Plants that make carpets, headliners and insulation panels need a six-axis industrial arm that carries a pure-water jet cutting head. The arm follows a contour in space with the nozzle square to the panel, then rises clear for unloading. It works two shifts a day on the cell floor, among spray and fibre dust. High-pressure water must reach the nozzle in every working position, with nothing uncoupled between cuts.

The cell already has a high-pressure pump, compressed air at the wall, and a control cabinet with three-phase 200 V drives.

This is a middle-priced machine. Cost matters, but a stopped cell soon costs more than a better part. The maker builds machinery in short series. The volume does not repay tools meant for many thousands of parts, and the maker's tube bender takes 6 mm tube but not 6.35 mm.

| Item | Target or limit |
|---|---|
| Volume | 300 a year |
| Payload | 20 kg, centred 200 mm from the wrist centre |
| Reach to the wrist centre | 1,717 mm |
| Speed | at least 150°/s at waist, shoulder and elbow; 300°/s at each wrist joint |
| Travel with water connected | waist at least 300°; wrist bend at least 90° each way |
| Repeatability | ±0.1 mm |
| Water pressure at the inlet | 390 MPa |
| Mass, with all that is bolted to the floor | at most 420 kg |
| Fixed parts round the foot | within a 1.2 m circle |
| Tool face | ISO 9409-1-40-4-M6 |
| Floor anchors | four M20 on a 630 mm circle |

---

**What the load asks of each joint**

The worst static case is the arm stretched out level. The payload then hangs 1.77 m from the shoulder axis. With estimated link masses, the shoulder holds (50 × 0.35 + 33 × 0.8 + 16 × 1.3 + 7 × 1.6 + 20 × 1.77) × 9.81 = about 1,090 N m. The elbow holds about 350 N m by the same sum. Roll and bend each hold 20 × 9.81 × 0.2 = 39 N m, and about 1 N m more for the wrist's own weight.

The jet adds little. A 0.25 mm orifice passes about 0.028 kg/s at 880 m/s, which pushes back with 25 N. The hard part of this brief is the pressure, not the cutting force.

**A single cheek, with the forearm over the waist**

The shoulder axis stands 150 mm ahead of the waist. The lower arm is 760 mm long, and the wrist centre lies 140 mm above and 795 mm ahead of the elbow. Stretched out, that is 150 + 760 + √(140² + 795²) = 1,717 mm.

The lower arm hangs on one side of a single cheek, and the elbow brings the forearm back into the waist's plane. A fork would hold the arm on both sides. With the arm in that place, the second cheek would have to stand outside the arm's hub, more than 188 mm from the middle, over a turret drum of only 175 mm radius. The single cheek leaves the other side free for the motor and the water line. The reducer's own angular-contact bearings carry the overhang.

The lower arm is a closed tube of about 116 × 105 mm with 10 mm walls. In ductile iron, the payload's bending of that tube lowers the tool by about 0.13 mm. In aluminium of the same section it would be 0.31 mm. Iron wins here, near the shoulder. The elbow housing, forearm and wrist body are A356-T6, because their weight hangs further out.

The bend and flange motors sit in the forearm. Motors behind the elbow would need two more shafts through the hollow roll shaft. That would relieve the elbow of only 1.3 × (0.61 + 0.51) × 9.81 = 14 N m.

**Carrying 390 MPa across six turning joints**

Swivels would put six sliding high-pressure seals in the line, and each can stop the cell. A straight tube twisted along the waist axis needs 77,000 × 3 × π / 200 = 3.6 m to turn 180° each way at 200 MPa shear. There is no such room. So each joint is crossed by a coil of steel tube that works as a torsion spring.

The tube is cold-drawn 316, 6 mm outside and 2 mm inside, with a yield of 615 MPa. Its bore first yields at 615/√3 × 8/9 = 316 MPa, but the whole wall only at 1.155 × 615 × ln 3 = 780 MPa. A proof test at 560 MPa therefore leaves the bore in compression, and the line works inside that.

The waist coil holds 5.29 m of tube at 380 mm radius. Half a turn bends it by 193,000 × 3 × π / 5,290 = 344 MPa. Acetal slats guide its turns. The shoulder and elbow coils lie round spun drums at 112 mm radius. The roll coil surrounds the forearm and sees 193,000 × 3 × 3.49 / 5,490 = 368 MPa. These four are wound to lie free at mid-travel, which halves the strain at either end.

No length of tube exceeds 6 m, so the forearm's line is in three. Clamps hold the coils ahead of their threads, and at two couplings a splint carries the bending past the joint. Only the coupling on the forearm's side, where the wrist coil begins, hangs bare.

The line costs some travel. The shoulder is limited to −100° and +105°, the bend to ±100° and the flange to ±135°.

**Torque and speed at each joint**

| Joint | Motor | Ratio | Rated torque | Full speed |
|---|---|---|---|---|
| Waist | 1.2 kW | 160 | 775 N m | 170°/s |
| Shoulder | 2 kW | 161 | 1,225 N m | 170°/s |
| Elbow | 1.2 kW | 121 | 585 N m | 175°/s |
| Roll | 200 W | 116 | 50 N m | 305°/s |
| Bend | 200 W | 104 | 44 N m | 345°/s |
| Flange | 200 W | 65 | 25 N m | 525°/s |

The first three use cycloidal reducers. The shoulder motor could give 9.5 × 161 × 0.85 = 1,300 N m, so its reducer sets the limit. The wrist joints use toothed belts and strain-wave reducers with crossed roller bearings. The bend motor turns fastest, at 345 × 104 / 6 = 5,980 rpm of its 6,000.

The waist carries no weight torque. With an estimated inertia of 180 kg m², its peak of 2,170 N m gives 12 rad/s² and would reach full speed in about 0.25 s. The real time is longer, because near full speed back EMF takes 172 of the motor's 200 V and the peak falls.

A fixed waist stop would cost about 10° at each end. The buffer therefore slides 12.5° either way in a curved slot, and stops the turret 3° past ±180°.

**Making 300 a year**

The large hollow pieces are sand castings with cores. They need patterns and core boxes but no metal dies, and all bearing seats are machined afterwards. Machined faces carry 3 mm of stock, and the side and elbow covers have 1.5° of draft. Where seats must share an axis, they are machined in one set-up or from a finished pilot: the fork's two bores, and the elbow housing's roll pilot and nose.

Flat pieces are laser cut and drilled: the floor plate in S235, the coil carriers in 304, the splints and head plates in 6061. Shafts, flanges and hubs are turned. The tube is wound cold, threaded and coned.

Motors, reducers, bearings, rotary seals, belts, the valve, the orifice and the high-pressure fittings are bought.

**Leads, air and sealing**

One power and one encoder socket stand at the rear of the base. The harness loops round the waist reducer inside the base, then rises to five plug pairs behind a hatch. It is the loop that wears, so it comes out with the arm in place. From there a conduit runs through the hollow lower arm. The wrist leads twist inside the roll shaft's 34 mm bore. The air hose is tied along the forearm coil.

Lip seals close the turning joints, a V-ring closes the turret's skirt, and rubber gaskets close the forearm's covers.

**Order of assembly and service**

The base is bolted and dowelled to its plate. The waist reducer, harness and waist coil go in while the base is open, and the turret is lowered over them. The lower arm follows, then the elbow, built with both its drives on the bench. The forearm, wrist, motors and belts come next, then the covers. The shoulder and elbow coils arrive on their carriers. The three forearm lengths are coupled on the bench and pass over the wrist. The head is last. A slotted post on the shoulder's coil carrier bears no load.

**Check against the brief**

- Payload: met on the bare arm, 40 N m against 50 at roll and 44 at the bend, about 1,090 against 1,225 at the shoulder and 350 against 585 at the elbow. To be tested with the water line: the load weighs most on roll a quarter turn from zero, where the coil adds 12.1 × 1.57 / 5.49 = 3.5 N m and makes 43.5. A 26-tooth pulley on the roll motor would give only 42.8 N m. Its 22 teeth give 0.64 × 116 × 0.68 = 50 N m, and still 305°/s. The wrist coil loads the bend joint too, by an amount to be tested. The flange's 25 N m bears the load only up to 127 mm off its own axis. The cutting head weighs about 4 kg and asks about 12 N m of roll and bend.
- Reach: met, 1,717 mm, inside the reduced shoulder travel.
- Contour and unloading: shown for a flat panel only. Six cutting poses hold the nozzle upright within 1°, and they and the unloading pose keep inside the reduced travel. The nozzle's height still varies by 13 mm between the six, so exact paths have to be worked out, for flat panels as for curved ones.
- Speed: to be tested under full load. The motors' speeds allow 170°/s at the slowest large joints and 305°/s at the slowest wrist joint. Stretched out level, though, the shoulder at 150°/s takes 1,090 × 2.62 = 2.9 kW from a 2 kW motor, which it can give only in short bursts. Roll and bend at 300°/s take 40 × 5.24 = 210 W, before losses, from 200 W motors. Before release, the heating of these three motors over a real cycle must be worked out; any that runs too hot needs the next size.
- Travel: met, 360° at the waist against 300°, and 100° each way at the bend against 90°.
- Repeatability: to be tested.
- Pressure: missed until the bare coupling on the forearm's side has a splint. Plain tube, fittings and valve bear 420 MPa by rating; the orifice, its nut and endurance are to be tested. The thinnest place is the root of the tube's end threads, 5.08 mm across. In tube with a yield of 520 MPa it would yield right through at 1.155 × 520 × ln 2.54 = 560 MPa, no more than the proof pressure. The tube is therefore drawn to 615 MPa, which lifts that root to 1.155 × 615 × ln 2.54 = 662 MPa but springs back more in the bender. About 31 m of 2 mm bore loses 0.027 × 15,500 × 0.04 = 17 MPa before the nozzle.
- Mass: met, 372 kg estimated against 420.
- Floor circle: met, 1,024 mm over the coil guides against 1,200.
- Tool face and anchors: met, with four M6 on a 40 mm circle, a 50 mm spigot and a 6 mm pin, and four 22 mm holes for M20 on 630 mm.
- Volume: the processes suit 300 a year. Cost: not costed.
- Two-shift life and sealing against spray and fibre dust: to be tested. Bending and pressure together reach an estimated 395 MPa in the coils, so fatigue decides their life. A cracked coil can cut a person: the cell needs solid screens, whose door unlocks only after a dump valve has let the pressure out, and a life test that counts each of those pressure drops must set when coils are changed.

Four weak spots remain. The bare coupling's threads take part of the wrist coil's bending; it needs a splint like the other two, and longer straight ends for the clamps. These reach 55 mm from the coupling's middle, but the tube there is straight for 46 mm at most, so its ends and the air hose beside them have to be laid out anew. The wrist coil leans on the forearm's covers at some bend angles, so acetal strips must part them; where it touches has to be found before they can be shaped. With the arm leaning fully back, the elbow can meet a coil guide. The guides reach 512 mm from the waist axis and 319 mm above the floor, so the controller must keep the elbow, and all that it carries, out of a zone of 530 mm radius and 340 mm height. That zone is not set yet, and has to be before release. The proof test and the T6 treatment need equipment outside this shop.

**The water line is not yet fit for pressure**

The third splint, with its longer tube ends, and the acetal strips are not in the model that follows. They and the life test that sets when coils are changed hold up the line's release. The screens and the dump valve belong to the cell, and the arm's manual forbids pressure in the line until both are in place and working. The test of the wrist coil's load on the bend joint holds up only the 20 kg rating with water connected.

design.py (build123d, millimetres) builds the pieces and their assembly, and ends with product, the parts list, where each made piece names the folder of its shop programs. Its other words: bodies: what moves as one, the first standing still; joins: how the copies of a body hold; joints: a tree, each at 0 in the pose drawn; stops: copies that meet at the end of a range; couples: gears, screws, belts and cables; followers: pushed along until they touch; springs: their two ends; cables: drawn only; order: each copy with the way it comes from, and how far; show: about six seconds of the product at work; stands: false if it is held, hung or bolted down; mounted: what a wall, door or bench holds; planet: wheels on a carrier; pushed: stays until it is moved on; yearly: how many are made in a year; spec: the ratings, loads, sizes and flows of such a product; drives: what moves each axis; tools: tool points with their payload; unit: two parts of one bought reducer or screw; harnesses: wires and cables with their ends, holds and runs, cut to length. Part 1 of 5:

FILE: design.py
"""Six-axis industrial arm, 20 kg payload, 1717 mm reach, dressed for waterjet cutting."""
import math
from collections import namedtuple
from functools import cache

from build123d import *
from build123d import SkipClean


PX, NX, PY, NY, PZ, NZ = (1, 0, 0), (-1, 0, 0), (0, 1, 0), (0, -1, 0), (0, 0, 1), (0, 0, -1)
CUT = Mode.SUBTRACT
Holes = namedtuple("Holes", "out points d depth tapped sink_d sink fine", defaults=(False, 0, 0, 0))  # out: the way the face looks; fine: the pitch, if not coarse
Bore = namedtuple("Bore", "out at d depth lead", defaults=(0.5,))  # lead: the chamfer at its mouth
Mark = namedtuple("Mark", "out ends depth")  # an engraved line
Key = namedtuple("Key", "shaft w length sunk")  # DIN 6885 A; sunk: the depth of its seat in the shaft
Servo = namedtuple("Servo", "side length flange pilot pilot_h pcd screw shaft shaft_l brake encoder")
Cycloid = namedtuple("Cycloid", "od pcd screw flange sink spigot case_h out_d out_z teeth")
Feed, Turn, Bend = namedtuple("Feed", "length"), namedtuple("Turn", "angle"), namedtuple("Bend", "angle r pitch free", defaults=(0, 0))  # a tube bender's moves; free: wound so much further than it sits


def seat(at, out):
    """The plane of a face that lies at a point and looks one way."""
    return Plane(at, x_dir=PY if abs(out[0]) == 1 else PX, z_dir=out)


def polar(r, angle):
    return r * math.cos(math.radians(angle)), r * math.sin(math.radians(angle))


def ring(pcd, count, start=0):
    return [polar(pcd / 2, start + 360 * k / count) for k in range(count)]


def grid(a, b):
    return [(-a / 2, -b / 2), (a / 2, -b / 2), (a / 2, b / 2), (-a / 2, b / 2)]


def holes(at, out, pattern, *sizes):
    return Holes(out, [tuple(seat(at, out).from_local_coords(p)) for p in pattern], *sizes)


def inset(corners, by):
    """A convex outline (u, v, corner radius), counter-clockwise, moved inward."""
    moved = []
    for a, b, c in zip(corners[-1:] + corners, corners, corners[1:] + corners[:1]):
        m, n = (Vector(p[1] - q[1], q[0] - p[0]).normalized() for p, q in ((a, b), (b, c)))
        shift = (m + n) * (by / (1 + m.dot(n)))
        moved.append((b[0] + shift.X, b[1] + shift.Y, max(b[2] - by, 3)))
    return moved


# ---- Axes
SHOULDER_X, SHOULDER_Z, LOWER_ARM, ELBOW_RISE, FOREARM, WRIST = 150, 505, 760, 140, 795, 105
POSE = {"S": -55, "L": 26, "U": 45, "R": -80, "B": 66, "T": -5}  # from: lower arm upright, forearm level, wrist straight
RANGE = {"S": (-180, 180), "L": (-110, 155), "U": (-145, 60), "R": (-200, 200), "B": (-140, 140), "T": (-360, 360)}  # U against the lower arm: with L, 255 up and 215 down from level
# The controller's limits with the water line fitted: beyond them the lower arm would come down on the waist's coil, and the wrist would set the coil round it
LIMITS = RANGE | {"L": (-100, 105), "B": (-100, 100), "T": (-135, 135)}

# ---- Shop sizes
STOCK, DRAFT, PLAY = 3, 1.5, 0.04  # machining stock on castings, their draft, what a spigot lacks of its H7 seat
BLEND, SMALL_BLEND = 6, 3  # where a boss meets its casting
TIGHT = 0.01  # what a bearing's tight ring is gripped by (k5, M7); its other ring slides
PITCH = {3: 0.5, 4: 0.7, 5: 0.8, 6: 1, 8: 1.25, 10: 1.5, 12: 1.75, 16: 2}
CLEAR = {3: 3.4, 4: 4.5, 5: 5.5, 6: 6.6, 8: 9, 10: 11, 12: 13, 16: 18}
HEAD = {3: (5.5, 2.5), 4: (7, 3), 5: (8.5, 4), 6: (10, 5), 8: (13, 6), 10: (16, 8), 12: (18, 10), 16: (24, 14)}  # ISO 4762: head, key
ORIGIN, GREASE_PITCH = (0, 0, 0), 1  # grease ports are M8 x 1
DOWEL, FOOT_DOWEL, SLIP = (10, 20), (12, 40), 0.03  # ISO 2338; a dowel is pressed into one piece, and its hole in the other is wider by SLIP
DOWEL_TIGHT, DOWEL_LOOSE = (DOWEL[0], DOWEL[1] / 2 + 1), (DOWEL[0] + SLIP, DOWEL[1] / 2 + 1)  # its two holes
DIAMOND = [(7, 0), (0, 4), (-7, 0), (0, -4)]  # the flats on the head of a dowel beside a pilot: it sets the angle only
DIAMOND_SHANK, DIAMOND_HEAD = 10.02, 9.98  # p6, f7
ZERO_PIN, MARK_W = 6, 1.5  # at zero a gauge pin passes a pair of holes across S, L and U, and a pair of lines meets across R, B and T

# ---- Drives of S, L and U
LARGE_SERVO = Servo(130, 216, 12, 110, 6, 145, 8, 22, 42, 40, 36)  # 2 kW
MEDIUM_SERVO = LARGE_SERVO._replace(length=160)  # 1.2 kW
SMALL_SERVO = Servo(60, 100, 6, 50, 3, 70, 4, 11, 20, 24, 22)  # 200 W
SOCKET_H, SEAL_W = 18, 5
MOTOR_SCREWS = ring(LARGE_SERVO.pcd, 4, 45)
LARGE_RV = Cycloid(244, 226, 10, 18, 0, 204, 50, 182, 56, 68)
SMALL_RV = Cycloid(188, 171, 8, 37, 13, 156, 37, 134, 42, 51)
RV_PINS, RV_SPIGOT_H, RV_GEAR_Z, RV_GEAR_W, RV_ROOM, RV_BORE, CRANK_D = 40, 8.5, -18, 8, 21, 44, 20
CRANKS = (60, 180, 300)
WAIST_OUTPUT = ring(138, 8, 22.5)
SHOULDER_OUTPUT = [polar(70, a + b) for a in (0, 120, 240) for b in (-18, 0, 18)]
ELBOW_OUTPUT = [polar(46, a + b) for a in (0, 120, 240) for b in (-24, 24)]
SHOULDER_CLOCK, ELBOW_CLOCK = 26, 30  # how the output patterns lie on the lower arm
WAIST_DOWEL, SHOULDER_DOWEL, ELBOW_DOWEL = polar(69, 0), polar(78, 60), polar(59, 60)  # one in each output
WAIST_GREASE = [polar(82, a) for a in (170, 190)]
MODULE, PINION_TEETH, BACKLASH = 1.25, 17, 0.1
PINION_HUB, PINION_NECK, PINION_FROM, PINION_HUB_TO, PINION_FACE, PINION_RAMP = 36, 17.5, 10, 46.5, 10, 5
PINION_END, WAIST_PINION_END = 73, 119  # from the motor's face
KEY_W, KEY_L, KEY_Z, KEYWAY_R, KEYWAY_TO = 6, 20, 26, 13.8, 38  # DIN 6885 for a 22 shaft
KEYWAY_RELIEF = 28.4  # a groove behind the keyway, into which the slotting tool runs out
PULLEY_KEY, MITRE_KEY = Key(SMALL_SERVO.shaft, 4, 10, 2.5), Key(10, 3, 8, 1.8)
MOTOR_BACK = PINION_END - 1 - RV_GEAR_Z - RV_GEAR_W  # from a reducer's seat to its motor's face
# A buffer is 8 mm of polyurethane on a steel bush. The bush's spigot takes the blow into the casting; its screw only keeps it there.
BUFFER_D, BUFFER_H, BUSH_D, BUSH_COLLAR, BUSH_GRIP, BUSH_SPIGOT, DOG_D = 40, 25, 24, 3, 16, 21.5, 30
BUFFER_BUSH = [(CLEAR[8] / 2, -BUSH_SPIGOT), ((BUSH_D - PLAY) / 2, -BUSH_SPIGOT, 1), ((BUSH_D - PLAY) / 2, 0), (BUFFER_D / 2, 0, 0.5), (BUFFER_D / 2, BUSH_COLLAR), (BUSH_D / 2, BUSH_COLLAR),
               (BUSH_D / 2, BUFFER_H, 1), (7, BUFFER_H), (7, BUSH_GRIP), (CLEAR[8] / 2, BUSH_GRIP)]  # r, z, chamfer
BUSH_SOCKET, BUFFER_SEAT = (8, 36, True, BUSH_D, BUSH_SPIGOT + 0.5), BUFFER_D + 12

# ---- Mounting plate and base
PLATE_D, PLATE_T = 700, 25
FOOT, FOOT_T, FOOT_PITCH = 375, 24, 335
DRUM_R, DRUM_IN, COVE, RIM_R, RIM_Z = 175, 164, 14, 227, (164, 184)
PEDESTAL_Z = 175
BOX_X, BOX_W, BOX_H, BOX_Z, BOX_WALL = -320, 220, 128, 82, 11
BOX_SCREWS = [(u, v) for u in (-100, 0, 100) for v in (-58.5, 58.5)]
LOOP_R, LOOP_FIXED, LOOP_MOVING, LOOP_LEGS = 143, 80, 64, 220  # the harness loop round the waist drive and its two saddles
HARNESS_IN, HARNESS_OUT, SADDLE_PAD = 124, 128, (162, 178, -10, 10, FOOT_T, 76)  # a saddle before the loop, and one behind its plugs; all are screwed from outside
SLEEVE_SADDLE, CONDUIT_SADDLE = (40, 23, 31.5, 4), (64, 35, 50, 5)  # width, cable, screw pitch, thread
SADDLE_T, SADDLE_BACK, TIE_MOUNT_H = 15, 6, 5
CABLE_GUIDE = [(122.3, 183, 0.5), (126, 183, 2), (126, 242.5, 1), (117, 242.5), (117, 203), (122.3, 203)]  # keeps the loop off the reducer's screws
ANCHORS = holes((0, 0, PLATE_T), PZ, ring(630, 4, 45), 22, PLATE_T)  # clear of the foot and the connector box
PLATE_THREADS = holes((0, 0, PLATE_T), PZ, grid(FOOT_PITCH, FOOT_PITCH), 16, PLATE_T, True)
FOOT_HOLES = holes(ORIGIN, NZ, grid(FOOT_PITCH, FOOT_PITCH), CLEAR[16], FOOT_T)
PLATE_DOWELS = holes((0, 0, PLATE_T), PZ, grid(256, 320)[::2], FOOT_DOWEL[0], PLATE_T)
FOOT_DOWEL_HOLE, FOOT_DOWEL_SLOT = (Holes(NZ, [(x, y, 0)], FOOT_DOWEL[0] + SLIP, FOOT_T) for x, y, _ in PLATE_DOWELS.points)
FOOT_SLOT_AT, FOOT_SLOT_PLAY = Plane(FOOT_DOWEL_SLOT.points[0], x_dir=FOOT_DOWEL_HOLE.points[0]), 1  # the far dowel stands in a slot that points at the near one
BASE_PILOT = Bore(PZ, (0, 0, PEDESTAL_Z), LARGE_RV.spigot, RV_SPIGOT_H + 1, 1)
BASE_THREADS = holes(BASE_PILOT.at, PZ, ring(LARGE_RV.pcd, 12), 10, 20, True)
BOX_THREADS = holes((BOX_X, 0, BOX_Z), NX, BOX_SCREWS, 5, 11, True)
RIM_SCREW_R, BRACKET_SCREWS = 219, [(188, 218, 248), (325, 341, 359), (91, 109)]  # of the three brackets that carry the water line
RIM_THREADS = holes((0, 0, RIM_Z[1]), PZ, [polar(RIM_SCREW_R, a) for angles in BRACKET_SCREWS for a in angles], 6, 13, True)
WALL_SADDLES_AT = [Rot(0, 0, a) * seat((SADDLE_PAD[0], 0, 52), NX).location for a in (HARNESS_IN, LOOP_FIXED)]
WALL_HOLES = [Holes(tuple(-Plane(f).z_dir), [tuple((f * Pos(0, s * SLEEVE_SADDLE[2] / 2, SADDLE_PAD[0] - SADDLE_PAD[1])).position) for s in (-1, 1)], CLEAR[4], SADDLE_PAD[1] - SADDLE_PAD[0]) for f in WALL_SADDLES_AT]
# The sump under the waist's spur gears drains down a cast rib and out through the foot's edge
SUMP_Z, SUMP_X, SUMP_RIB, SUMP_RING = PEDESTAL_Z - RV_ROOM - 8, 84, 36, (14.2, 18, 1.5)
SUMP_WELL, SUMP_PORT = Holes(PZ, [(SUMP_X, 0, SUMP_Z)], 20, SUMP_Z - 5.5), Holes(PX, [(FOOT / 2, 0, FOOT_T / 2)], 14, 15, True, 20, 2, 1.5)  # DIN 908 M14 x 1.5
SUMP_WAY = Holes(PX, SUMP_PORT.points, SUMP_PORT.d - SUMP_PORT.fine, 96)
DRAINS = holes(ORIGIN, NZ, ring(2 * LOOP_R - 10, 4, 15), 8.5, FOOT_T)
GUTTER, GUTTER_X = (24, 6), 20  # under the foot, from the drains to the pry notches
FOOT_RELIEF, BOX_BLEND = (200, 30, 4), 25  # under the middle of two edges, so that the foot bears at its screws; where the connector box meets the drum
# The waist's buffer slides in a curved slot of the rim. The turret's dog pushes it along, and it meets the slot's end 3 degrees past either limit
S_STOP, S_STOP_R, S_STOP_TRAVEL, S_STOP_SLOT = 40, 202, 12.5, BUSH_D + 0.2
S_STOP_AT = Rot(0, 0, S_STOP) * Pos(S_STOP_R, 0, RIM_Z[1])
KEEPER_TRACK, KEEPER_TRACK_Z = 40, RIM_Z[1] - BUSH_SPIGOT + 0.3  # a machined pad under the rim
STOP_KEEPER = [(4, -BUSH_SPIGOT - 12), (19, -BUSH_SPIGOT - 12, 1), (19, -BUSH_SPIGOT, 1), (4, -BUSH_SPIGOT)]  # tapped M8; it keeps that buffer in its slot
RIM_ZERO = holes((0, 0, RIM_Z[1]), PZ, [polar(196, S_STOP + 180)], ZERO_PIN, RIM_Z[1] - RIM_Z[0])  # under the dog
EARTH_BOSS = (-296, -268, -6, 46, 22, 50)  # in the connector box
EARTH_THREADS = Holes(NX, [(EARTH_BOSS[0], y, 39) for y in (8, 32)], 6, 15, True, 15, 2)  # their spot faces stay bare

# ---- Connector plate and battery board
PANEL_T, PANEL_SOCKETS = 3, (-76, 76)
SOCKET_FLANGE, SOCKET_WINDOW, SOCKET_SCREWS, SOCKET_BACK = (43, 93), (35, 65), grid(32, 83), 14  # heavy-duty bulkhead housing, size 10B
BOARD, BOARD_T, BOARD_V, BOARD_LIFT, BOARD_SCREWS = (100, 62), 1.6, 17, 8, grid(91, 53)
BATTERY_D, BATTERY_L, BATTERY_V, CLIP_EAR, CLIP_BORE = 14.5, 52, -29, 15, 14  # size 14505; the clip squeezes it
PANEL_TAPS = [holes((0, 0, PANEL_T), PZ, [(u + a, v) for a in PANEL_SOCKETS for u, v in SOCKET_SCREWS], 4, PANEL_T, True),
              holes((0, BOARD_V, PANEL_T), PZ, BOARD_SCREWS, 3, PANEL_T, True),
              holes((0, 0, PANEL_T), PZ, [(10, BATTERY_V - CLIP_EAR), (46, -42)], 4, PANEL_T, True)]  # sockets; board; battery clip and earth

# ---- Waist flange
WAIST_Z = PEDESTAL_Z + LARGE_RV.out_z
FLANGE_R, FLANGE_RING, FLANGE_H, FLANGE_SPIGOT, FLANGE_PLAY, FLANGE_PCD = 121, (12, 37), 44, 190, 0.1, 216
WAIST_FLANGE = [(24, 0), (LARGE_RV.out_d / 2, 0), (LARGE_RV.out_d / 2, -4, 1), (98, -4, 1), (98, FLANGE_RING[0]), (FLANGE_R, FLANGE_RING[0], 1), (FLANGE_R, FLANGE_RING[1], 1),
                ((FLANGE_SPIGOT - FLANGE_PLAY) / 2, FLANGE_RING[1]), ((FLANGE_SPIGOT - FLANGE_PLAY) / 2, FLANGE_H, 1), (LARGE_SERVO.pilot / 2, FLANGE_H, 1), (LARGE_SERVO.pilot / 2, FLANGE_H - 8), (24, FLANGE_H - 8)]  # r, z, chamfer
WAIST_FLANGE_HOLES = [holes((0, 0, FLANGE_H), PZ, WAIST_OUTPUT, CLEAR[12], FLANGE_H, False, 20, 15), holes((0, 0, FLANGE_RING[1]), PZ, ring(FLANGE_PCD, 12), CLEAR[10], 25),
                      holes((0, 0, FLANGE_H), PZ, MOTOR_SCREWS, 8, 16, True), holes((0, 0, FLANGE_H), PZ, WAIST_GREASE, 8, 10, True, 0, 0, GREASE_PITCH), holes((0, 0, FLANGE_H), PZ, WAIST_GREASE, 6, FLANGE_H)]
WAIST_FLANGE_DOWELS = [holes((0, 0, FLANGE_RING[1]), PZ, [polar(FLANGE_PCD / 2, 15)], *DOWEL_TIGHT), Holes(NZ, [(*WAIST_DOWEL, 0)], *DOWEL_TIGHT)]  # to the turret, to the reducer

# ---- Turret
SKIRT_Z, DECK_Z, DECK_T, WELL_R = 186, 305, 22, 92
SKIRT_SEAT_R, SKIRT_SEAT_W, SKIRT_SEAT_Z = 170, 18, 192  # a V-ring sits here, and its lip runs on the base's rim
SKIRT_SEAL = [(SKIRT_SEAT_R - 0.2, SKIRT_SEAT_Z), (SKIRT_SEAT_R - 0.2, 187), (175.5, RIM_Z[1] - 0.3), (176.2, RIM_Z[1] + 0.6), (171.5, 188), (176, 188.5), (176, SKIRT_SEAT_Z)]
SKIRT_PAD, S_DOG = (DRUM_R - 8, 179, -12, 22, 193, 211), (DRUM_R - 8, 208, -14, 14, 193, 219)  # the pad passes inside the buffer; the dog lies opposite S_STOP
CHEEK_Y, CHEEK_R, L_SEAT_Y, WELL_X = (-100, -74), 130, -102, 76
L_MOTOR_Y = L_SEAT_Y + MOTOR_BACK
CHEEK = [(-140, 295), (130, 295), (150, 505), (54, 592), (-75, 400, 150)]  # x, z, radius
BREAST = [(0, 0, 282), (62, 22, 425)]  # middles of the circles between which the drum leans forward
BREAST_SIDE = [(CHEEK_Y[0], 270), (168, 270), (62, 368, 120), (4, 420, 150), (-56, 550, 200), (-72, 645), (CHEEK_Y[0], 645)]  # y, z, radius
TURRET_WALL, MOTOR_PAD = 14, 134
LUG = (112, 172, 50, 148, 309, 340)
L_STOP_R, L_STOP_Y = 156, -124
L_STOPS = [(SHOULDER_X + u, SHOULDER_Z + v) for u, v in (polar(L_STOP_R, 90 - a) for a in (RANGE["L"][0] - 15, RANGE["L"][1] + 15))]
DECK_SLOT, DECK_SLOT_W = (142, 50), 36  # where the harness rises through the deck
DECK_SEAL_T, DECK_SEAL_LAP, DECK_SEAL_EYE = 3, 6, (163, 10)  # the rubber sheet that closes it round the harness
HATCH_AT, HAND_HOLE, HATCH, HATCH_T, HATCH_SCREWS = (0, DRUM_R + 2, 248), (112, 56, 12), (140, 70, 8), 2, grid(126, 44)  # the way to the waist's plugs and saddles
HATCH_THREADS = holes(HATCH_AT, PY, HATCH_SCREWS, 5, 12, True)
DRAIN_AT = Rot(0, 0, 225) * Pos(DRUM_R + 1, 0, WAIST_Z + FLANGE_H + 4)  # from the floor of the motor's well, through a rib, to the outside
WELL_DRAIN = Holes(tuple(Plane(DRAIN_AT).x_dir), [tuple(DRAIN_AT.position)], 10, DRUM_R - WELL_R + 3)
LIFTING_PADS = [(22, 84, -168, -120, 274, 312), (-70, -14, 120, 168, 274, 312)]
LIFTING_THREADS = [Holes(out, [((pad[0] + pad[1]) / 2, out[1] * DRUM_R, 297)], 16, 36, True, 24, 8) for pad, out in zip(LIFTING_PADS, (NY, PY))]  # for the transport brackets
DECK_CLAMP = Pos(-84, -136, DECK_Z) * Rot(0, 0, -40)  # where its conduit starts
TURRET_PILOT = Bore(NZ, (0, 0, WAIST_Z + FLANGE_RING[1]), FLANGE_SPIGOT, 9, 1)
TURRET_THREADS = holes(TURRET_PILOT.at, NZ, ring(FLANGE_PCD, 12), 10, 18, True)
L_PILOT = Bore(NY, (SHOULDER_X, L_SEAT_Y, SHOULDER_Z), LARGE_RV.spigot, RV_SPIGOT_H + 1, 1)
L_THREADS = holes(L_PILOT.at, NY, ring(LARGE_RV.pcd, 12), 10, 19.5, True)
L_MOTOR_PILOT = Bore(PY, (SHOULDER_X, L_MOTOR_Y, SHOULDER_Z), LARGE_SERVO.pilot, 8, 1)
L_MOTOR_THREADS = holes(L_MOTOR_PILOT.at, PY, MOTOR_SCREWS, 8, 16, True)
L_STOP_THREADS = Holes(NY, [(x, L_STOP_Y, z) for x, z in L_STOPS], *BUSH_SOCKET)
TURRET_DOWEL = Holes(NZ, [(*WAIST_FLANGE_DOWELS[0].points[0][:2], TURRET_PILOT.at[2])], *DOWEL_LOOSE)
SKIRT_ZERO = Holes(NZ, [(*RIM_ZERO.points[0][:2], S_DOG[4])], ZERO_PIN, S_DOG[5] - S_DOG[4])
CHEEK_ZERO = Holes(NY, [(SHOULDER_X, CHEEK_Y[0] + 1, SHOULDER_Z + L_STOP_R)], ZERO_PIN, 16)
LUG_THREADS = Holes(PY, [(x, LUG[3], 324) for x in (124, 160)], 10, 21, True)
LOOP_CLAMP_HOLES = Holes(PZ, [(*polar(LOOP_R + s * SLEEVE_SADDLE[2] / 2, a), DECK_Z) for a in (LOOP_MOVING, HARNESS_OUT) for s in (-1, 1)], CLEAR[4], DECK_T)
SHELF_THREADS = Holes(PZ, [tuple((DECK_CLAMP * Pos(0, s * CONDUIT_SADDLE[2] / 2)).position) for s in (-1, 1)], 5, DECK_T, True)

# ---- Lower arm
ARM_W, ARM_Y, ARM_WALL, ARM_TUBE = 58, (-266, -161), 10, (127, 514)  # half width; outer and inner face; from mouth to mouth
LOW_HUB_R, TOP_HUB_R, LOW_FLOOR_Y, TOP_FLOOR_Y, TOP_RIM_Y, TOP_INNER_Y, HUB_PILOT_H = 114, 92, -188, -150, -178, -137, 3
U_SEAT_Y = -92
L_OUT_Y, U_OUT_Y = L_SEAT_Y - LARGE_RV.out_z, U_SEAT_Y - SMALL_RV.out_z
ARM_EDGE = [(*polar(LOW_HUB_R, 24), 0), (ARM_W, 150, 200), (ARM_W, 505, 500), (TOP_HUB_R, 715, 300), (TOP_HUB_R, LOWER_ARM, 0)]  # x, z, radius
ARM_SIDE = [(ARM_Y[1], -130), (ARM_Y[1], 478, 120), (TOP_INNER_Y, 562, 120), (TOP_INNER_Y, 870), (TOP_RIM_Y + 4, 870), (TOP_RIM_Y, 790, 150), (ARM_Y[0], ARM_TUBE[1], 30), (ARM_Y[0], ARM_TUBE[0] - 6, 10), (LOW_FLOOR_Y, 12), (LOW_FLOOR_Y, -130)]  # y, z, radius
ARM_PADS = [(18, 60, -168, -153, 196, 250), (30, 61, -172, -154, 440, 482), (-70, -50, -264, -215, 132, 178), (70, 89, -154, -139, 790, 812)]
ARM_BOSSES = (204, 486)  # on its rear edge
HUB_CHAMFER = (20, 10)  # round the low hub, between the side walls
HUB_BOSS_AT = Pos(0, -158, LOWER_ARM) * Rot(0, 33, 0) * Pos(0, 0, TOP_HUB_R + 5)  # a mount for a hose clip, closed by its screw
HUB_BOSS_THREAD = Holes(tuple(Plane(HUB_BOSS_AT).z_dir), [tuple(HUB_BOSS_AT.position)], 8, 14, True)
U_STOP_R, U_DOG = 116, -120
DOG_ZEROS = [Holes(PY, [(x, y, z)], ZERO_PIN, 12) for x, y, z in ((0, ARM_Y[1] + 31, L_STOP_R), (polar(U_STOP_R, U_DOG)[0], TOP_INNER_Y + 34, LOWER_ARM + polar(U_STOP_R, U_DOG)[1]))]  # in the dogs' ends
LOW_PILOT = Bore(PY, (0, L_OUT_Y + HUB_PILOT_H, 0), LARGE_RV.out_d, HUB_PILOT_H)
TOP_PILOT = Bore(PY, (0, U_OUT_Y + HUB_PILOT_H, LOWER_ARM), SMALL_RV.out_d, HUB_PILOT_H)
LOW_FLOOR = seat((0, LOW_FLOOR_Y, 0), NY).location * Rot(0, 0, SHOULDER_CLOCK)
TOP_FLOOR = seat((0, TOP_FLOOR_Y, LOWER_ARM), NY).location * Rot(0, 0, ELBOW_CLOCK)
LOW_HOLES = Holes(NY, [tuple((LOW_FLOOR * Pos(*p)).position) for p in SHOULDER_OUTPUT], CLEAR[12], L_OUT_Y - LOW_FLOOR_Y, False, 20, 1)
TOP_HOLES = Holes(NY, [tuple((TOP_FLOOR * Pos(*p)).position) for p in ELBOW_OUTPUT], CLEAR[12], U_OUT_Y - TOP_FLOOR_Y, False, 20, 1)
LOW_GREASE = Holes(NY, [tuple((LOW_FLOOR * Pos(*polar(r, a))).position) for r, a in zip((15, 53), CRANKS)], 8, LOW_HOLES.depth, True, 14, 1, GREASE_PITCH)  # in at the pinion, out past a crank
TOP_GREASE = Holes(NY, [tuple((TOP_FLOOR * Pos(*polar(r, a))).position) for r, a in zip((15, 43), CRANKS[::2])], 8, TOP_HOLES.depth, True, 14, 1, GREASE_PITCH)
ARM_DOWELS = [Holes(PY, [tuple((floor * Pos(*p, -h.depth)).position)], DOWEL[0], h.depth) for floor, p, h in ((LOW_FLOOR, SHOULDER_DOWEL, LOW_HOLES), (TOP_FLOOR, ELBOW_DOWEL, TOP_HOLES))]
ARM_CLAMPS = (165, 455)
ARM_CLAMP_HOLES = Holes(NY, [(s * CONDUIT_SADDLE[2] / 2, ARM_Y[0], z) for z in ARM_CLAMPS for s in (-1, 1)], CLEAR[5], ARM_WALL, False, 10, 4)

# ---- Elbow housing and its covers
ELBOW_REAR, ELBOW_NOSE, NOSE_R, ELBOW_WALL, ELBOW_SIDE, ELBOW_TOP = -37, 228, 64, 7, -90, 208
ELBOW_SECTION = [(ELBOW_SIDE, 116, 12), (-40, 72, 12), (96, 72, 14), (129, 98, 14), (129, 182, 14), (96, ELBOW_TOP, 14), (-66, ELBOW_TOP, 14), (ELBOW_SIDE, 184, 14)]  # y, z, radius
ELBOW_FRONT = [(ELBOW_SIDE, 116, 12), (-56, 88, 12), (10, 88, 14), (42, 113, 14), (42, 163, 14), (10, 188, 14), (-66, 188, 14), (ELBOW_SIDE, 164, 14)]
ELBOW_STATIONS = (84, 200)
U_MOTOR_Y = U_SEAT_Y + MOTOR_BACK
BARREL_R, BARREL_Y = 95, -63
CHAMBER = [(50, -62, 5), (132, -26, 20), (210, 82, 16), (196, 124, 5), (50, 124, 5)]  # x, z, radius
INLET = [(80, 70, 10), (129, -20, 12), (205, 82, 12), (192, 156, 12), (130, 174, 12)]
INLET_TOP = [(96, 72, 10), (128, 2, 14), (172, 62, 14), (164, 100, 12), (112, 108, 12)]
INLET_H, INLET_FLANGE, INLET_WALL, GLAND_AT, GLAND_D, GLAND_PITCH = 34, 6, 9, (131, 59), 32, 1.5
INLET_SCREWS = [(129, -2), (194, 84), (183, 148), (136, 161), (92, 72)]
INLET_BOSS = (154, 126)  # a blank boss for a second gland
CAP_WALL, CAP_LIP, CAP_EAR = 6, 2, 10  # the wall, less the lip, is the land that seals on the housing
CAP_CROWN = [(-20, -110), (-20, 145), (-116, 145), (-132, 72, 150), (-137, -25, 250), (-124, -110)]  # x, y, radius
CAP_STEP = (-98, 82)  # the shelf at its far end
CAP_SCREWS, CAP_FLUTES = [(45, 199), (-81, 178), (-66, 108), (52, 81)], (90, 160, 230, 270)
R_MOTOR_Y, PLATE_SLOTS = 90, grid(24, 78)
U_STOPS = [polar(U_STOP_R, U_DOG + a) for a in (RANGE["U"][0] - 19, RANGE["U"][1] + 19)]
U_PILOT = Bore(NY, (0, U_SEAT_Y, 0), SMALL_RV.spigot, RV_ROOM, 1)
U_THREADS = holes(U_PILOT.at, NY, ring(SMALL_RV.pcd, 12), 8, 23, True)
U_TOOLING = Holes(NY, U_THREADS.points[5:10:2], 5, BARREL_Y - U_SEAT_Y)  # three go through, for the fixture
U_MOTOR_PILOT = Bore(PY, (0, U_MOTOR_Y, 0), MEDIUM_SERVO.pilot, 8, 1)
U_MOTOR_THREADS = holes(U_MOTOR_PILOT.at, PY, MOTOR_SCREWS, 8, 16, True)
U_STOP_THREADS = Holes(NY, [(x, U_SEAT_Y, z) for x, z in U_STOPS], *BUSH_SOCKET)
BARREL_ZERO = holes(U_PILOT.at, NY, [polar(U_STOP_R, U_DOG)], ZERO_PIN, 14)
INLET_THREADS = Holes(NY, [(x, U_SEAT_Y, z) for x, z in INLET_SCREWS], 5, 12, True)
U_LEAD_HOLE = Holes(PY, [(145, U_MOTOR_Y - 4, 42)], 20, ELBOW_WALL)
R_PILOT, R_SEAT_D = Bore(NX, (0, 0, ELBOW_RISE), 90, 15), 120  # the faced seat runs out over the bulkhead's edge
R_SCREWS = ring(102, 12, 15)
R_THREADS = holes(R_PILOT.at, NX, R_SCREWS, 4, 15, True)
NOSE_SEAT = Bore(PX, (ELBOW_NOSE, 0, ELBOW_RISE), 100, 12)
NOSE_SCREWS = ring(113, 8, 22.5)
NOSE_THREADS = holes(NOSE_SEAT.at, PX, NOSE_SCREWS, 5, 12, True)
CAP_THREADS = Holes(NX, [(ELBOW_REAR, y, z) for y, z in CAP_SCREWS], 5, 12, True)
R_PLATE_THREADS = holes((ELBOW_REAR, R_MOTOR_Y, ELBOW_RISE), NX, PLATE_SLOTS, 4, 12, True)
BRIDGE_POSTS, BRIDGE_LIFT, BRIDGE_T, BRIDGE_W = [(-48, 52), (-36, -56)], 28, 3, 10  # its arms stay clear of the cover's cast wall
BRIDGE_THREADS = Holes(NX, [(ELBOW_REAR, u, ELBOW_RISE + v) for u, v in BRIDGE_POSTS], 4, 11, True)
TOP_PAD_Z = ELBOW_TOP + 3
TOP_THREADS = holes((22, 20, TOP_PAD_Z), PZ, grid(80, 110), 5, 10, True)
CAP_HOLES = Holes(PX, CAP_THREADS.points, CLEAR[5], CAP_EAR)
INLET_HOLES = Holes(NY, [(x, U_SEAT_Y - INLET_H, z) for x, z in INLET_SCREWS], CLEAR[5], INLET_H, False, 10, INLET_H - INLET_FLANGE + 0.5)
GLAND_HOLE = Bore(NY, (GLAND_AT[0], U_SEAT_Y - INLET_H, GLAND_AT[1]), GLAND_D, INLET_WALL + 1, 0)  # M32 x 1.5, EN 60423

# ---- Roll drive; profiles are r, z, chamfer
R_OUT_X, R_IN_X, NECK_X, SHAFT_END, SHAFT_D, SHAFT_BORE = 12, -42.5, 241, 275, 80, 34
R_FLANGE_X, R_RECESS, R_INPUT_D, R_SPIGOT = 23, 40, 42, 1.5  # the shaft and the pulley centre on the unit
R_HOUSING = [(17.55, -36.5), (45, -36.5, 1), (45, -9), (57.5, -9), (57.5, 0), (44.98, 0), (44.98, 11, 0.8), (38.05, 11), (38.05, -6), (32.5, -6), (32.5, -29), (17.55, -29)]
R_FLEXSPLINE = [(17.55, R_OUT_X - 2), (R_RECESS / 2, R_OUT_X - 2), (R_RECESS / 2, R_OUT_X), (37.98, R_OUT_X, 0.5), (37.98, -5.9), (32, -5.9), (32, -27), (31.3, -27), (31.3, -5.9), (17.55, -5.9)]
R_GENERATOR = [(14.5, R_IN_X), ((R_INPUT_D - PLAY) / 2, R_IN_X), ((R_INPUT_D - PLAY) / 2, -36.6), (17.5, -36.6), (17.5, -28.9), (22, -28.9), (22, -26), (31, -26), (31, -17), (17.5, -17), (17.5, 13), (14.5, 13)]
R_OUTPUT, R_INPUT = ring(57, 12), ring(35.5, 6)
ROLL_SHAFT = [(SHAFT_BORE / 2 + 1, R_OUT_X - R_SPIGOT, 0.3), ((R_RECESS - PLAY) / 2, R_OUT_X - R_SPIGOT, 0.3), ((R_RECESS - PLAY) / 2, R_OUT_X), (38, R_OUT_X, 0.5), (38, R_FLANGE_X), (24, R_FLANGE_X),
              (24, 208), ((SHAFT_D + TIGHT) / 2, 214), ((SHAFT_D + TIGHT) / 2, NECK_X - 1), ((SHAFT_D - PLAY) / 2, NECK_X), ((SHAFT_D - PLAY) / 2, SHAFT_END, 1),
              (SHAFT_BORE / 2, SHAFT_END, 1), (SHAFT_BORE / 2, 24), (SHAFT_BORE / 2 + 1, 24)]
ROLL_SHAFT_HOLES = holes((0, 0, R_OUT_X), NZ, R_OUTPUT, CLEAR[4], R_FLANGE_X - R_OUT_X)
ROLL_SHAFT_WAYS = holes((0, 0, SHAFT_END), PZ, R_OUTPUT, 8.5, SHAFT_END - ROLL_SHAFT[6][1])  # the output's screws and their driver pass the journal through these
NECK_SCREWS, NECK_PIN, NECK_WASHER = R_OUTPUT[::2], R_OUTPUT[3], (10.5, 20, 2)  # hardened washers spread the heads' load on the aluminium
ROLL_SHAFT_THREADS, ROLL_SHAFT_DOWEL = holes((0, 0, SHAFT_END), PZ, NECK_SCREWS, 10, 19, True), holes((0, 0, SHAFT_END), PZ, [NECK_PIN], *DOWEL_LOOSE)
BEAD_Z, BEAD_GROOVE = 22, (37, 2)  # the guide tube's bead snaps in here
GUIDE_TUBE = [(11, -62, 0.5), (13.5, -62, 0.5), (13.5, 14), (SHAFT_BORE / 2 + 1.08, 14), (SHAFT_BORE / 2 + 1.08, BEAD_Z), (SHAFT_BORE / 2 + 1.3, BEAD_Z), (SHAFT_BORE / 2 + 1.3, 24, 1), (11, 24, 1)]
RETAINER_T = 10
NOSE_RETAINER = [(46, -1.6), (49.95, -1.6, 0.5), (49.95, 0), (63, 0), (63, RETAINER_T, 1.5), (47.5, RETAINER_T, 0.5), (47.5, 2), (46, 2)]  # the outer ring floats by 0.4
RETAINER_HOLES = holes((0, 0, RETAINER_T), PZ, NOSE_SCREWS, CLEAR[5], RETAINER_T)
RETAINER_MARK = Mark(PZ, [(0, 51, RETAINER_T), (0, 63, RETAINER_T)], 0.5)

# ---- Forearm
NECK_R, FORE_FROM, FORE_H, FORE_Y, FORE_WALL = 48, 372, 55, 53, 7  # half height, half width without covers
FORK_X, FORK_Y, BULKHEAD_T = 668, 43.5, 22
FORK_PAD, FORK_FACED, FORK_PAD_Y = 98, 100, 43  # machined faces inside the fork, 1 from the wrist
FORK_WINDOW = 80  # in the wall between the tines, machined for its plug: a straight driver reaches the neck's screws through it
BAY, BAY_MOUTH = (392, FORK_X - 8), (412, 652, 33)
COVER_H, COVER_WALL, COVER_EDGE, GASKET_T, GASKET_GAP = 25, 4, 13, 1, 0.8
FORK_SCREWS, TIP_SCREWS = ring(86, 8), ring(86, 8, -22.5)[:2]  # the covers' last two screws pass the flanges on the fork
RIM_SCREWS = [(x, z) for x in (434, 573, 720) for z in (-45, 45)]  # between the coil's turns
COVER_SCREWS, COVER_FLUTES = RIM_SCREWS + [(FOREARM + x, z) for x, z in TIP_SCREWS], (270, 90) * 3 + (-22.5, 22.5)
FORK_FLANGE_T = 5
COVER_RELIEF = Bore(NZ, (FOREARM, 0, 0), FORK_PAD, FORK_FLANGE_T - GASKET_GAP, 0)  # their bosses land on these flanges when the gasket is squeezed
B_MOTOR_X, T_MOTOR_X = 612.5, 507.5  # belts of 480 and 690
MOTOR_PLATE, MOTOR_PLATE_T = [(32, -28, 3), (32, 28, 3), (22, 46, 3), (-22, 46, 3), (-32, 28, 3), (-32, -28, 3), (-22, -46, 3), (22, -46, 3)], 5
MOTOR_PLATE_THREADS = holes((0, 0, MOTOR_PLATE_T), PZ, ring(SMALL_SERVO.pcd, 4, 45), 4, MOTOR_PLATE_T, True)
BELT_PITCH, BELT_W, PULLEY_W, PULLEY_Z = 5, 10, 13, 7  # T5
WRIST_TEETH, ROLL_TEETH = (26, 20), (32, 22)  # on the reducer, on the motor
SIDES = {1: PY, -1: NY}
FORK_TAP = FORE_Y - FORK_Y + 2
NECK_SEAT = Bore(NX, (NECK_X, 0, 0), SHAFT_D, SHAFT_END - NECK_X, 1)
NECK_HOLES, NECK_DOWEL = holes((SHAFT_END, 0, 0), NX, NECK_SCREWS, CLEAR[10], BULKHEAD_T), Holes(NX, [(SHAFT_END, *NECK_PIN)], *DOWEL_TIGHT)
NECK_LEAD_HOLE = Holes(NX, [(SHAFT_END, 0, 0)], 20, BULKHEAD_T)
FORK_BORES = {s: Bore(out, (FOREARM, s * FORE_Y, 0), 74, FORE_Y - FORK_PAD_Y) for s, out in SIDES.items()}  # bored in line
FORK_THREADS = {s: holes(FORK_BORES[s].at, out, FORK_SCREWS, 4, FORK_TAP, True) for s, out in SIDES.items()}
COVER_THREADS = {s: holes((0, s * FORE_Y, 0), out, COVER_SCREWS, 4, FORK_TAP, True) for s, out in SIDES.items()}
SLOT_THREADS = {s: holes((x, s * FORE_Y, 0), SIDES[s], PLATE_SLOTS, 4, FORK_TAP, True) for s, x in ((1, B_MOTOR_X), (-1, T_MOTOR_X))}
COVER_HOLES = holes((0, 0, COVER_H), PZ, COVER_SCREWS, CLEAR[4], COVER_H, False, 8, 9)
FOREARM_MARKS = [Mark(PZ, [(NECK_X, 0, NECK_R), (NECK_X + 14, 0, NECK_R)], 1), Mark(PZ, [(FOREARM, -FORE_Y, FORE_H), (FOREARM, -FORK_Y, FORE_H)], 1)]  # of R, of B

# ---- Wrist
HUB_R, HUB_Y, SNOUT_D, SNOUT_X, B_OUT_Y, WRIST_WALL = 46, 42, 83, 61, 24, 8
B_OUT_Z, T_OUT_Z, T_CASE_H = FORE_Y - B_OUT_Y, 27, 26  # B and T each have a size 20 cup, 50.8 across and 28.5 long, with the crossed roller bearing round it
B_HOUSING = [(6.05, -5), (48, -5, 0.5), (48, 0), (36.98, 0), (36.98, B_OUT_Z - 3, 0.7), (31.05, B_OUT_Z - 3), (31.05, 16), (25.9, 16), (25.9, 0), (6.05, 0)]
B_FLEXSPLINE = [(0, B_OUT_Z), (30.98, B_OUT_Z, 0.5), (30.98, 16.1), (26.2, 16.1), (26.2, 22), (25.4, 22), (25.4, 0.5), (24.8, 0.5), (24.8, 22), (0, 22)]
B_GENERATOR = [(0, -20), (5.49, -20, 0.5), (5.49, -PULLEY_Z), (8, -PULLEY_Z), (8, -5.1), (6, -5.1), (6, 0.1), (10, 0.1), (10, 1), (24.5, 1), (24.5, 9), (0, 9)]
T_HOUSING = [(25.9, -2.8), (29.98, -2.8, 0.5), (29.98, 0), (39.5, 0), (39.5, T_CASE_H, 0.5), (31.05, T_CASE_H), (31.05, 14), (25.9, 14)]
T_FLEXSPLINE = [(0, 24), (10, 24), (10, T_OUT_Z, 0.3), (29.5, T_OUT_Z, 0.5), (29.5, 25), (31, 25), (31, 14.1), (26.2, 14.1), (26.2, 20), (25.4, 20), (25.4, -1.5), (24.8, -1.5), (24.8, 20), (0, 20)]
T_HUB, END_WASHER = 12, (CLEAR[4], 16, 2.5)  # the cup thrusts its generator with up to 89 N; an end screw clamps the hub against the shaft's shoulder
T_GENERATOR = [(6.5, -2.6), (9, -2.6), (9, -1), (24.5, -1), (24.5, 7, 0.5), (9, 7), (9, T_HUB), (MITRE_KEY.shaft / 2, T_HUB), (MITRE_KEY.shaft / 2, 0, 0.3), (6.5, 0)]
B_OUTPUT, T_OUTPUT, SNOUT_SCREWS = ring(40, 6, 30), ring(38, 8, 22.5), ring(71, 6, 30)
MITRE_TEETH, MITRE_BACK, MITRE_BORE, MITRE_SET = 20, 23, MITRE_KEY.shaft, 19  # module 1.25
MITRE_BLANK = [(MITRE_BORE / 2, 10), (8.4, 10), (9.8, 8.5), (13.4, 11.6), (11, 14), (11, MITRE_BACK, 0.5), (MITRE_BORE / 2, MITRE_BACK)]
WRIST_RACE, BEVEL_RACE = (50, 65, 7), (12, 24, 6)  # bearings 61810 and 61901
WRIST_SEAL = (50, 65, 8)
BEVEL_BEARINGS, FLAT = (31, 47), 0.5  # from the wrist's centre
SHAFT_CLIP_Z, CLIP_Z, CLIP_T = BEVEL_BEARINGS[1] + BEVEL_RACE[2], 55, 1.2  # the shaft's circlip turns inside the shim, 1.1 under the bore's
SHAFT_KEYS = [(MITRE_KEY, 16.5), (PULLEY_KEY, FORE_Y + PULLEY_Z + PULLEY_W / 2)]
BEVEL_SHAFT = [(0, 10), (4.99, 10, 0.5), (4.99, MITRE_BACK), (7.5, MITRE_BACK, 0.3), (7.5, 31, 0.3), ((BEVEL_RACE[0] + TIGHT) / 2, 31), ((BEVEL_RACE[0] + TIGHT) / 2, 60, 0.3), (5.49, 60), (5.49, 73, 0.5), (0, 73)]
SHAFT_FLATS = [(MITRE_BORE, 10, 22), (SMALL_SERVO.shaft, 61, 73)]
GENERATOR_END, GENERATOR_KEYS = SNOUT_X + T_HUB - 0.5, [SHAFT_KEYS[0], (MITRE_KEY, SNOUT_X + T_HUB / 2)]  # the shaft ends short of the hub, so that the washer presses on the hub
GENERATOR_SHAFT = BEVEL_SHAFT[:6] + [((BEVEL_RACE[0] + TIGHT) / 2, SNOUT_X, 0.2), (4.99, SNOUT_X), (4.99, GENERATOR_END, 0.5), (0, GENERATOR_END)]
GENERATOR_THREAD = Holes(PZ, [(0, 0, GENERATOR_END)], 4, 9, True)
SHAFT_GROOVE, BORE_GROOVE = (11.5, 1.1), (25.2, 1.3)  # circlips DIN 471 12 and DIN 472 24
SHIM_TO = CLIP_Z + BORE_GROOVE[1] - CLIP_T  # the shim is ground to suit, so that the circlip bears on its groove's outer wall and the bearings have no end float
BEARING_SHIM = [(10, SHAFT_CLIP_Z), (11.95, SHAFT_CLIP_Z), (11.95, SHIM_TO), (10, SHIM_TO)]
TRUNNION = [(9.5, 26), ((WRIST_RACE[0] - PLAY) / 2, 26, 1), ((WRIST_RACE[0] - PLAY) / 2, HUB_Y), (27, HUB_Y), (27, FORK_Y), (36.98, FORK_Y, 0.7), (36.98, FORE_Y), (48, FORE_Y), (48, 58, 0.5), (12, 58, 0.3), (12, 31), (9.5, 31)]
TRUNNION_HOLES = holes((0, 0, 58), PZ, FORK_SCREWS + TIP_SCREWS, CLEAR[4], FORK_FLANGE_T)
BEARING_SPACER = [(10, 37), (11.95, 37, 0.3), (11.95, BEVEL_BEARINGS[1], 0.3), (10, BEVEL_BEARINGS[1])]
WRIST_CAP = [(39.6, 0.5), (SNOUT_D / 2, 0.5), (SNOUT_D / 2, 36, 1.5), (30, 36, 0.5), (30, T_CASE_H, 0.5), (39.6, T_CASE_H)]
WRIST_CAP_HOLES = holes((0, 0, 36), PZ, SNOUT_SCREWS, CLEAR[4], 36 - T_CASE_H, False, 7.6, 4.5)
WRIST_ROOM, WRIST_BEARING = Bore(NY, (0, -HUB_Y, 0), 56, HUB_Y + B_OUT_Y - WRIST_WALL, 0), Bore(NY, (0, -HUB_Y, 0), WRIST_RACE[1] - TIGHT, WRIST_RACE[2] + WRIST_SEAL[2])
WRIST_RELIEF = Bore(NY, (0, -HUB_Y, 0), 61, WRIST_BEARING.depth + 1, 0)
B_POCKET, B_PILOT = Bore(PY, (0, HUB_Y, 0), 76, HUB_Y - B_OUT_Y - 2), Bore(PY, (0, B_OUT_Y + 2, 0), 62, 2, 0.3)
B_HOLES = holes((0, B_OUT_Y, 0), PY, B_OUTPUT, CLEAR[5], WRIST_WALL)
T_PILOT, T_BEARINGS, T_LIP = Bore(PX, (SNOUT_X, 0, 0), 60, 3), Bore(PX, (58, 0, 0), 24, 27, 0.3), Holes(PX, [(58, 0, 0)], 19, 34)
SNOUT_THREADS = holes(T_PILOT.at, PX, SNOUT_SCREWS, 4, 10, True)
WRIST_PORTS = [Holes(out, [(40, 0, out[2] * SNOUT_D / 2)], 8, 11, True, 14, 2, GREASE_PITCH) for out in (PZ, NZ)]  # grease goes in at the top, through the mitre gears, and out below
WRIST_WAYS = holes(T_BEARINGS.at, PX, ring(36, 2, 90), 6, 40)
WRIST_PORT_WAYS = [Holes(h.out, h.points, 5, SNOUT_D / 2 - WRIST_WAYS.points[0][2]) for h in WRIST_PORTS]
HUB_MARK, CAP_MARK, FLANGE_MARK = Mark(NY, [(0, -HUB_Y, HUB_R - 3), (0, -HUB_Y, HUB_R + 1)], 3), Mark(PZ, [(-32, 0, 36), (-SNOUT_D / 2, 0, 36)], 0.5), Mark(PZ, [(-16, 0, 0), (-25, 0, 0)], 0.5)
TOOL_T = WRIST - SNOUT_X - T_OUT_Z
TOOL_FLANGE = [(0, -TOOL_T - 2), (9.98, -TOOL_T - 2, 0.5), (9.98, -TOOL_T), (24.99, -TOOL_T, 1), (24.99, 0, 0.5), (12.5, 0, 0.5), (12.5, -6), (0, -6)]  # ISO 9409-1-40-4-M6
TOOL_SCREWS, TOOL_DOWEL = ring(40, 4, 45), [(20, 0)]
TOOL_FLANGE_HOLES = [holes(ORIGIN, PZ, T_OUTPUT, CLEAR[3], TOOL_T, False, 6, 8), holes(ORIGIN, PZ, TOOL_SCREWS, 6, 11.6, True)]
TOOL_DOWEL_HOLE = holes(ORIGIN, PZ, TOOL_DOWEL, 6, 8)

# ---- Water line: 6 mm pressure tube in metric cone-and-thread fittings, with a coil round each axis
PRESSURE_TUBE, PROOF_MPA = "stainless steel 316, cold-drawn pressure tube, yield 615 MPa, rated 420 MPa", 560  # it works at 390 MPa; its whole wall yields at 780, the root of its end threads at 660
# Stress at the ends of LIMITS: S 345 MPa, L 215, U 235, R 365, B and T together 385; with the water's pressure 395 at most, 0.64 of the yield.
TUBE_D, TUBE_WALL, TUBE_BEND = 6, 2, 35  # the bender's size next to 1/4 inch; collars, glands and clamps are all for this size
TUBE_PITCH, COLLAR_L = 0.75, 14  # M6 x 0.75, left-hand, cut
CONE_TIP, TUBE_CONE, SEAT_CONE = 3.2, 59, 60  # the tube's end seals in the fitting's seat, metal to metal
WATER_GLAND, SEAT_DEPTH = 14, 10  # how far a gland stands out of its fitting, and how deep the seat lies in it
CLAMP, CLAMP_PITCH = (20, 34, 14), 20  # one half of a tube clamp
FEED_R, FEED_Z, FEED_CLAMP, FEED_BENDS, FEED_STRAIGHT = 252, 247, 244, (48, 28), 40
BRACKET_R, BRACKET_ARC, BRACKET_T = (203, 280), (170, 254), 5
BRACKET_LIFT, BRACKET_SPACER = FEED_Z - CLAMP[2] - BRACKET_T - RIM_Z[1], 14
TEE, TEE_SCREWS = (44, 44, 28), [(-14, 14), (14, 14)]  # high-pressure block

UNION, SMALL_UNION = (48, 32), (35, 19)  # a coupling's length and flats
SPLINT_PITCH, SPLINT_T = 90, 10  # a splint with a clamp at each end takes a coil's moment past a coupling's threads
# The waist coil rises over its feed and slides in three guides, each turn between two acetal slats
WAIST_COIL_R, WAIST_LEAD, WAIST_TURNS = 380, (164, 48.7), [(135, 28), (258, 0), (102, 11), (258, 0), (45, 16)]  # straight and bend; angle and rise of each stretch
WAIST_TAIL, WAIST_TAIL_Z = 116, 301  # it goes straight on, then in over the guides to the turret
GUIDES, GUIDE_POSTS, GUIDE_W, GUIDE_PAD = (203, 350, 100), (215, 500), 24, (36, 92)  # one on each bracket; radii of its two screws
GUIDE_STACKS = [(3, 70), (2, 55), (3, 70)]  # slats, and the length of the screws
SLAT_T, SLAT_GAP, SLAT_SPACER, SLAT_SINK = 4, 7, (5.3, 12), 11.2
SLAT_LIFT = CLAMP[2] + WAIST_TURNS[0][1] - TUBE_D // 2 - SLAT_T
CARRIER_Y, CARRIER_T, CARRIER_TEE_X, CARRIER_CLAMP_Z = 200, 10, -4, 346.5
CARRIER = [(-30, 314, 8), (216, 310, 8), (216, 580, 8), (102, 580, 8), (74, 530, 20), (74, 460, 30), (-30, 420, 8)]  # x, z, radius
COIL_R, COIL_RISE, SHOULDER_TURNS, ELBOW_TURNS, SHOULDER_CLAMP_X = 112, 60, 7, 7, 58
COIL_DRUM_R, COIL_DRUM_H, COIL_DRUM_T, COIL_DRUM_CORNER, COIL_DRUM_HOLE = 99, 86, 1.5, 10, 20  # the coil has room to wind tighter on it
COIL_DRUM_HOLES = holes(ORIGIN, NZ, ring(128, 5, 30), CLEAR[6], COIL_DRUM_T)
# A disc flanges each drum. It turns on a hub on the joint's axis and is clamped to the tube that runs beside the lower arm, so it swings with that arm
DISC_R, DISC_T, DISC_Z, DISC_CLAMP, DISC_WINDOWS = 121, 6, COIL_RISE + 2 * CLAMP[2], 90, (124, 5, 60)  # pitch circle, number and size of its windows
DISC_BUSH, DISC_WASHER, HUB_GROOVE = (20, 23, 7, 30, 1.5), (20, 36, 1.5), (19, 1.3)  # bore, outside, length, flange and its thickness; circlip DIN 471 20
HUB_CLIP_Z, HUB_GRIP = DISC_Z + DISC_T + DISC_WASHER[2], 39
COIL_HUB = [(CLEAR[6] / 2, 0.2), (COIL_DRUM_HOLE / 2 - 0.1, 0.2, 0.3), (COIL_DRUM_HOLE / 2 - 0.1, COIL_DRUM_T), (17, COIL_DRUM_T, 0.5), (17, DISC_Z - DISC_BUSH[4], 0.5), ((DISC_BUSH[0] - PLAY) / 2, DISC_Z - DISC_BUSH[4]),
            ((DISC_BUSH[0] - PLAY) / 2, HUB_CLIP_Z + 4.5, 1), (5.5, HUB_CLIP_Z + 4.5), (5.5, HUB_GRIP), (CLEAR[6] / 2, HUB_GRIP)]
POST, POST_X, POST_Y, POST_Z, POST_SCREWS = 40, 76, 338, (312, 1046), (322, 344)
RISER_JOG = (330, 550)  # where that tube steps in to the elbow's coil
ELBOW_CARRIER_Y, ELBOW_CARRIER_T, ELBOW_COIL_END, ELBOW_CLAMP = 155, 5, 30, 86  # where the elbow's coil ends, and how far on it is clamped
ELBOW_CARRIER = [(-74, -74, 30), (74, -74, 30), (88, 176, 10), (-28, 176, 10), (-74, 50, 30)]  # x, z, radius
ELBOW_CARRIER_THREADS = Holes(PY, [(x, ELBOW_CARRIER_Y, 161) for x in (-10, 70)], 8, 20, True)
FORE_TURNS, MIDDLE_TURNS, FORE_PITCH = 8, 2, 34  # no length of tube is over 6 m, so the forearm's coil is in three
FORE_CLAMP_X, FORE_CLAMP_Y = 546, -30
FORE_UNION_Y = FORE_CLAMP_Y + SPLINT_PITCH / 2
SPLICES, SIDE_UNION = (72, 86, 55), 260  # the bends before and after the first coupling in that coil, and on each side of the second; where the second lies, from the top
WRIST_PITCHES, WRIST_FAN, WRIST_SHIFT = (46, 9, 26), 5, 6  # before, in and after the turns that fan out round the wrist; how far these lie outward
WRIST_TAIL, BOW_R = 690, 60  # the angle wound after them, and the bow into the valve
COIL_THREADS = holes((FORE_CLAMP_X, FORE_CLAMP_Y, FORE_H + 2), PZ, [(-20, 0), (20, 0)], 5, 9, True)
ELBOW_PLATE, ELBOW_PLATE_T = [(-33, -48, 5), (72, -48, 5), (76, 4, 5), (122, 8, 5), (164, 18, 5), (164, 54, 5), (122, 66, 5), (76, 92, 5), (-33, 92, 5)], 5
ELBOW_TEE, PLATE_CLAMP_X, AIR_BLOCK_AT, AIR_BLOCK = (98, 36), 152, (-6, 20), (26, 56, 26)

# ---- Cutting head, from the tool flange
ADAPTER, ADAPTER_L, ADAPTER_CORNER = 72, 92, 12
BAR = (52, 166, -20, 20, ADAPTER / 2, 64)
NOZZLE_X, NOZZLE_D, NOZZLE_Z, NOZZLE_TIP = 262, 14, (20, 200), 214
VALVE_D, VALVE_Z, VALVE_BODY = 72, (-64, -10, 34, 46), 44  # top of the air cylinder, of the body, of the gland, its end
HEAD_CLAMP = (212, NOZZLE_X - 0.5, -20, 20, VALVE_Z[3], 110)  # the valve's gland seats on it, and that sets the nozzle's height
CLAMP_MIDDLE = sum(HEAD_CLAMP[4:]) / 2
CLAMP_CAP_T = 22
LINK, LINK_T = [(114, 38, 6), (140, 16, 6), (172, 14, 6), (236, 52, 6), (236, 98, 6), (208, 98, 6), (140, 62, 6), (114, 62, 6)], 10
LINK_SCREWS = [(122, 50), (158, 50), (222, 58), (222, 90)]
ADAPTER_HOLES = holes((ADAPTER_L, 0, 0), PX, TOOL_SCREWS, CLEAR[6], ADAPTER_L, False, 11, 2)
ADAPTER_PILOT = Bore(NX, (-4, 0, 0), 50, 4)
ADAPTER_DOWEL = holes(ORIGIN, NX, TOOL_DOWEL, 6.1, 8)
ADAPTER_THREADS = Holes(PZ, [(x, 0, ADAPTER / 2) for x in (62, 80)], 8, 14, True)
BAR_HOLES = Holes(PZ, [(x, y, BAR[5]) for x, y, _ in ADAPTER_THREADS.points], CLEAR[8], BAR[5] - BAR[4], False, 15, 10)
BAR_THREADS = Holes(NY, [(x, BAR[2], z) for x, z in LINK_SCREWS[:2]], 6, 12, True)
LINK_HOLES = holes((0, BAR[2] - LINK_T, 0), NY, LINK_SCREWS, CLEAR[6], LINK_T)
CLAMP_SIDE_THREADS = {s: Holes(out, [(x, s * BAR[3], z) for x, z in LINK_SCREWS[2:]], 6, 12, True) for s, out in SIDES.items()}  # for the stay, for the link
STAY, STAY_CLAMP_Z = [(190, -40, 5), (225, -40, 5), (231, 46), (231, 100, 5), (208, 100, 5), (190, 40, 20)], -28  # it carries the clamp before the valve's inlet
CLAMP_THREADS = holes((HEAD_CLAMP[1], 0, CLAMP_MIDDLE), PX, grid(27, 40), 5, 14, True)
CLAMP_CAP_HOLES = holes((NOZZLE_X + 0.5 + CLAMP_CAP_T, 0, CLAMP_MIDDLE), PX, grid(27, 40), CLEAR[5], CLAMP_CAP_T, False, 9.5, 5)
NOZZLE_THREAD, NOZZLE_PITCH, NOZZLE_THREAD_L, NOZZLE_BORE = 14, 1.5, (30, 20), 4
SEAL_LANDS, SEAL_CONES, ORIFICE_SEAT = (6, 10), (7, 2), 7  # the tube seals metal to metal: by a 60 degree cone in the valve, and by a 90 degree seat that centres the orifice
ORIFICE = [(0.5, 198.7), (2.2, 198.7), (4, 200.5), (5.5, 200.5), (5.5, 206, 0.3), (0.5, 206)]
NOZZLE_NUT = [(NOZZLE_D / 2, 184), (10.5, 184, 1), (10.5, 204), (5, NOZZLE_TIP), (1.5, NOZZLE_TIP), (1.5, 206), (5.6, 206), (5.6, 201), (NOZZLE_D / 2, 201)]
NUT_FLATS, VALVE_INLET, VALVE_INLET_Z, AIR_ELBOW_H, AIR_PORT = 19, 55, 2, 40, -16
VALVE_AT = Pos(NOZZLE_X, 0, 0) * Rot(0, 0, -math.degrees(math.asin((BAR[3] - CLAMP[2]) / VALVE_INLET)))  # turned so that its inlet is in line with that clamp
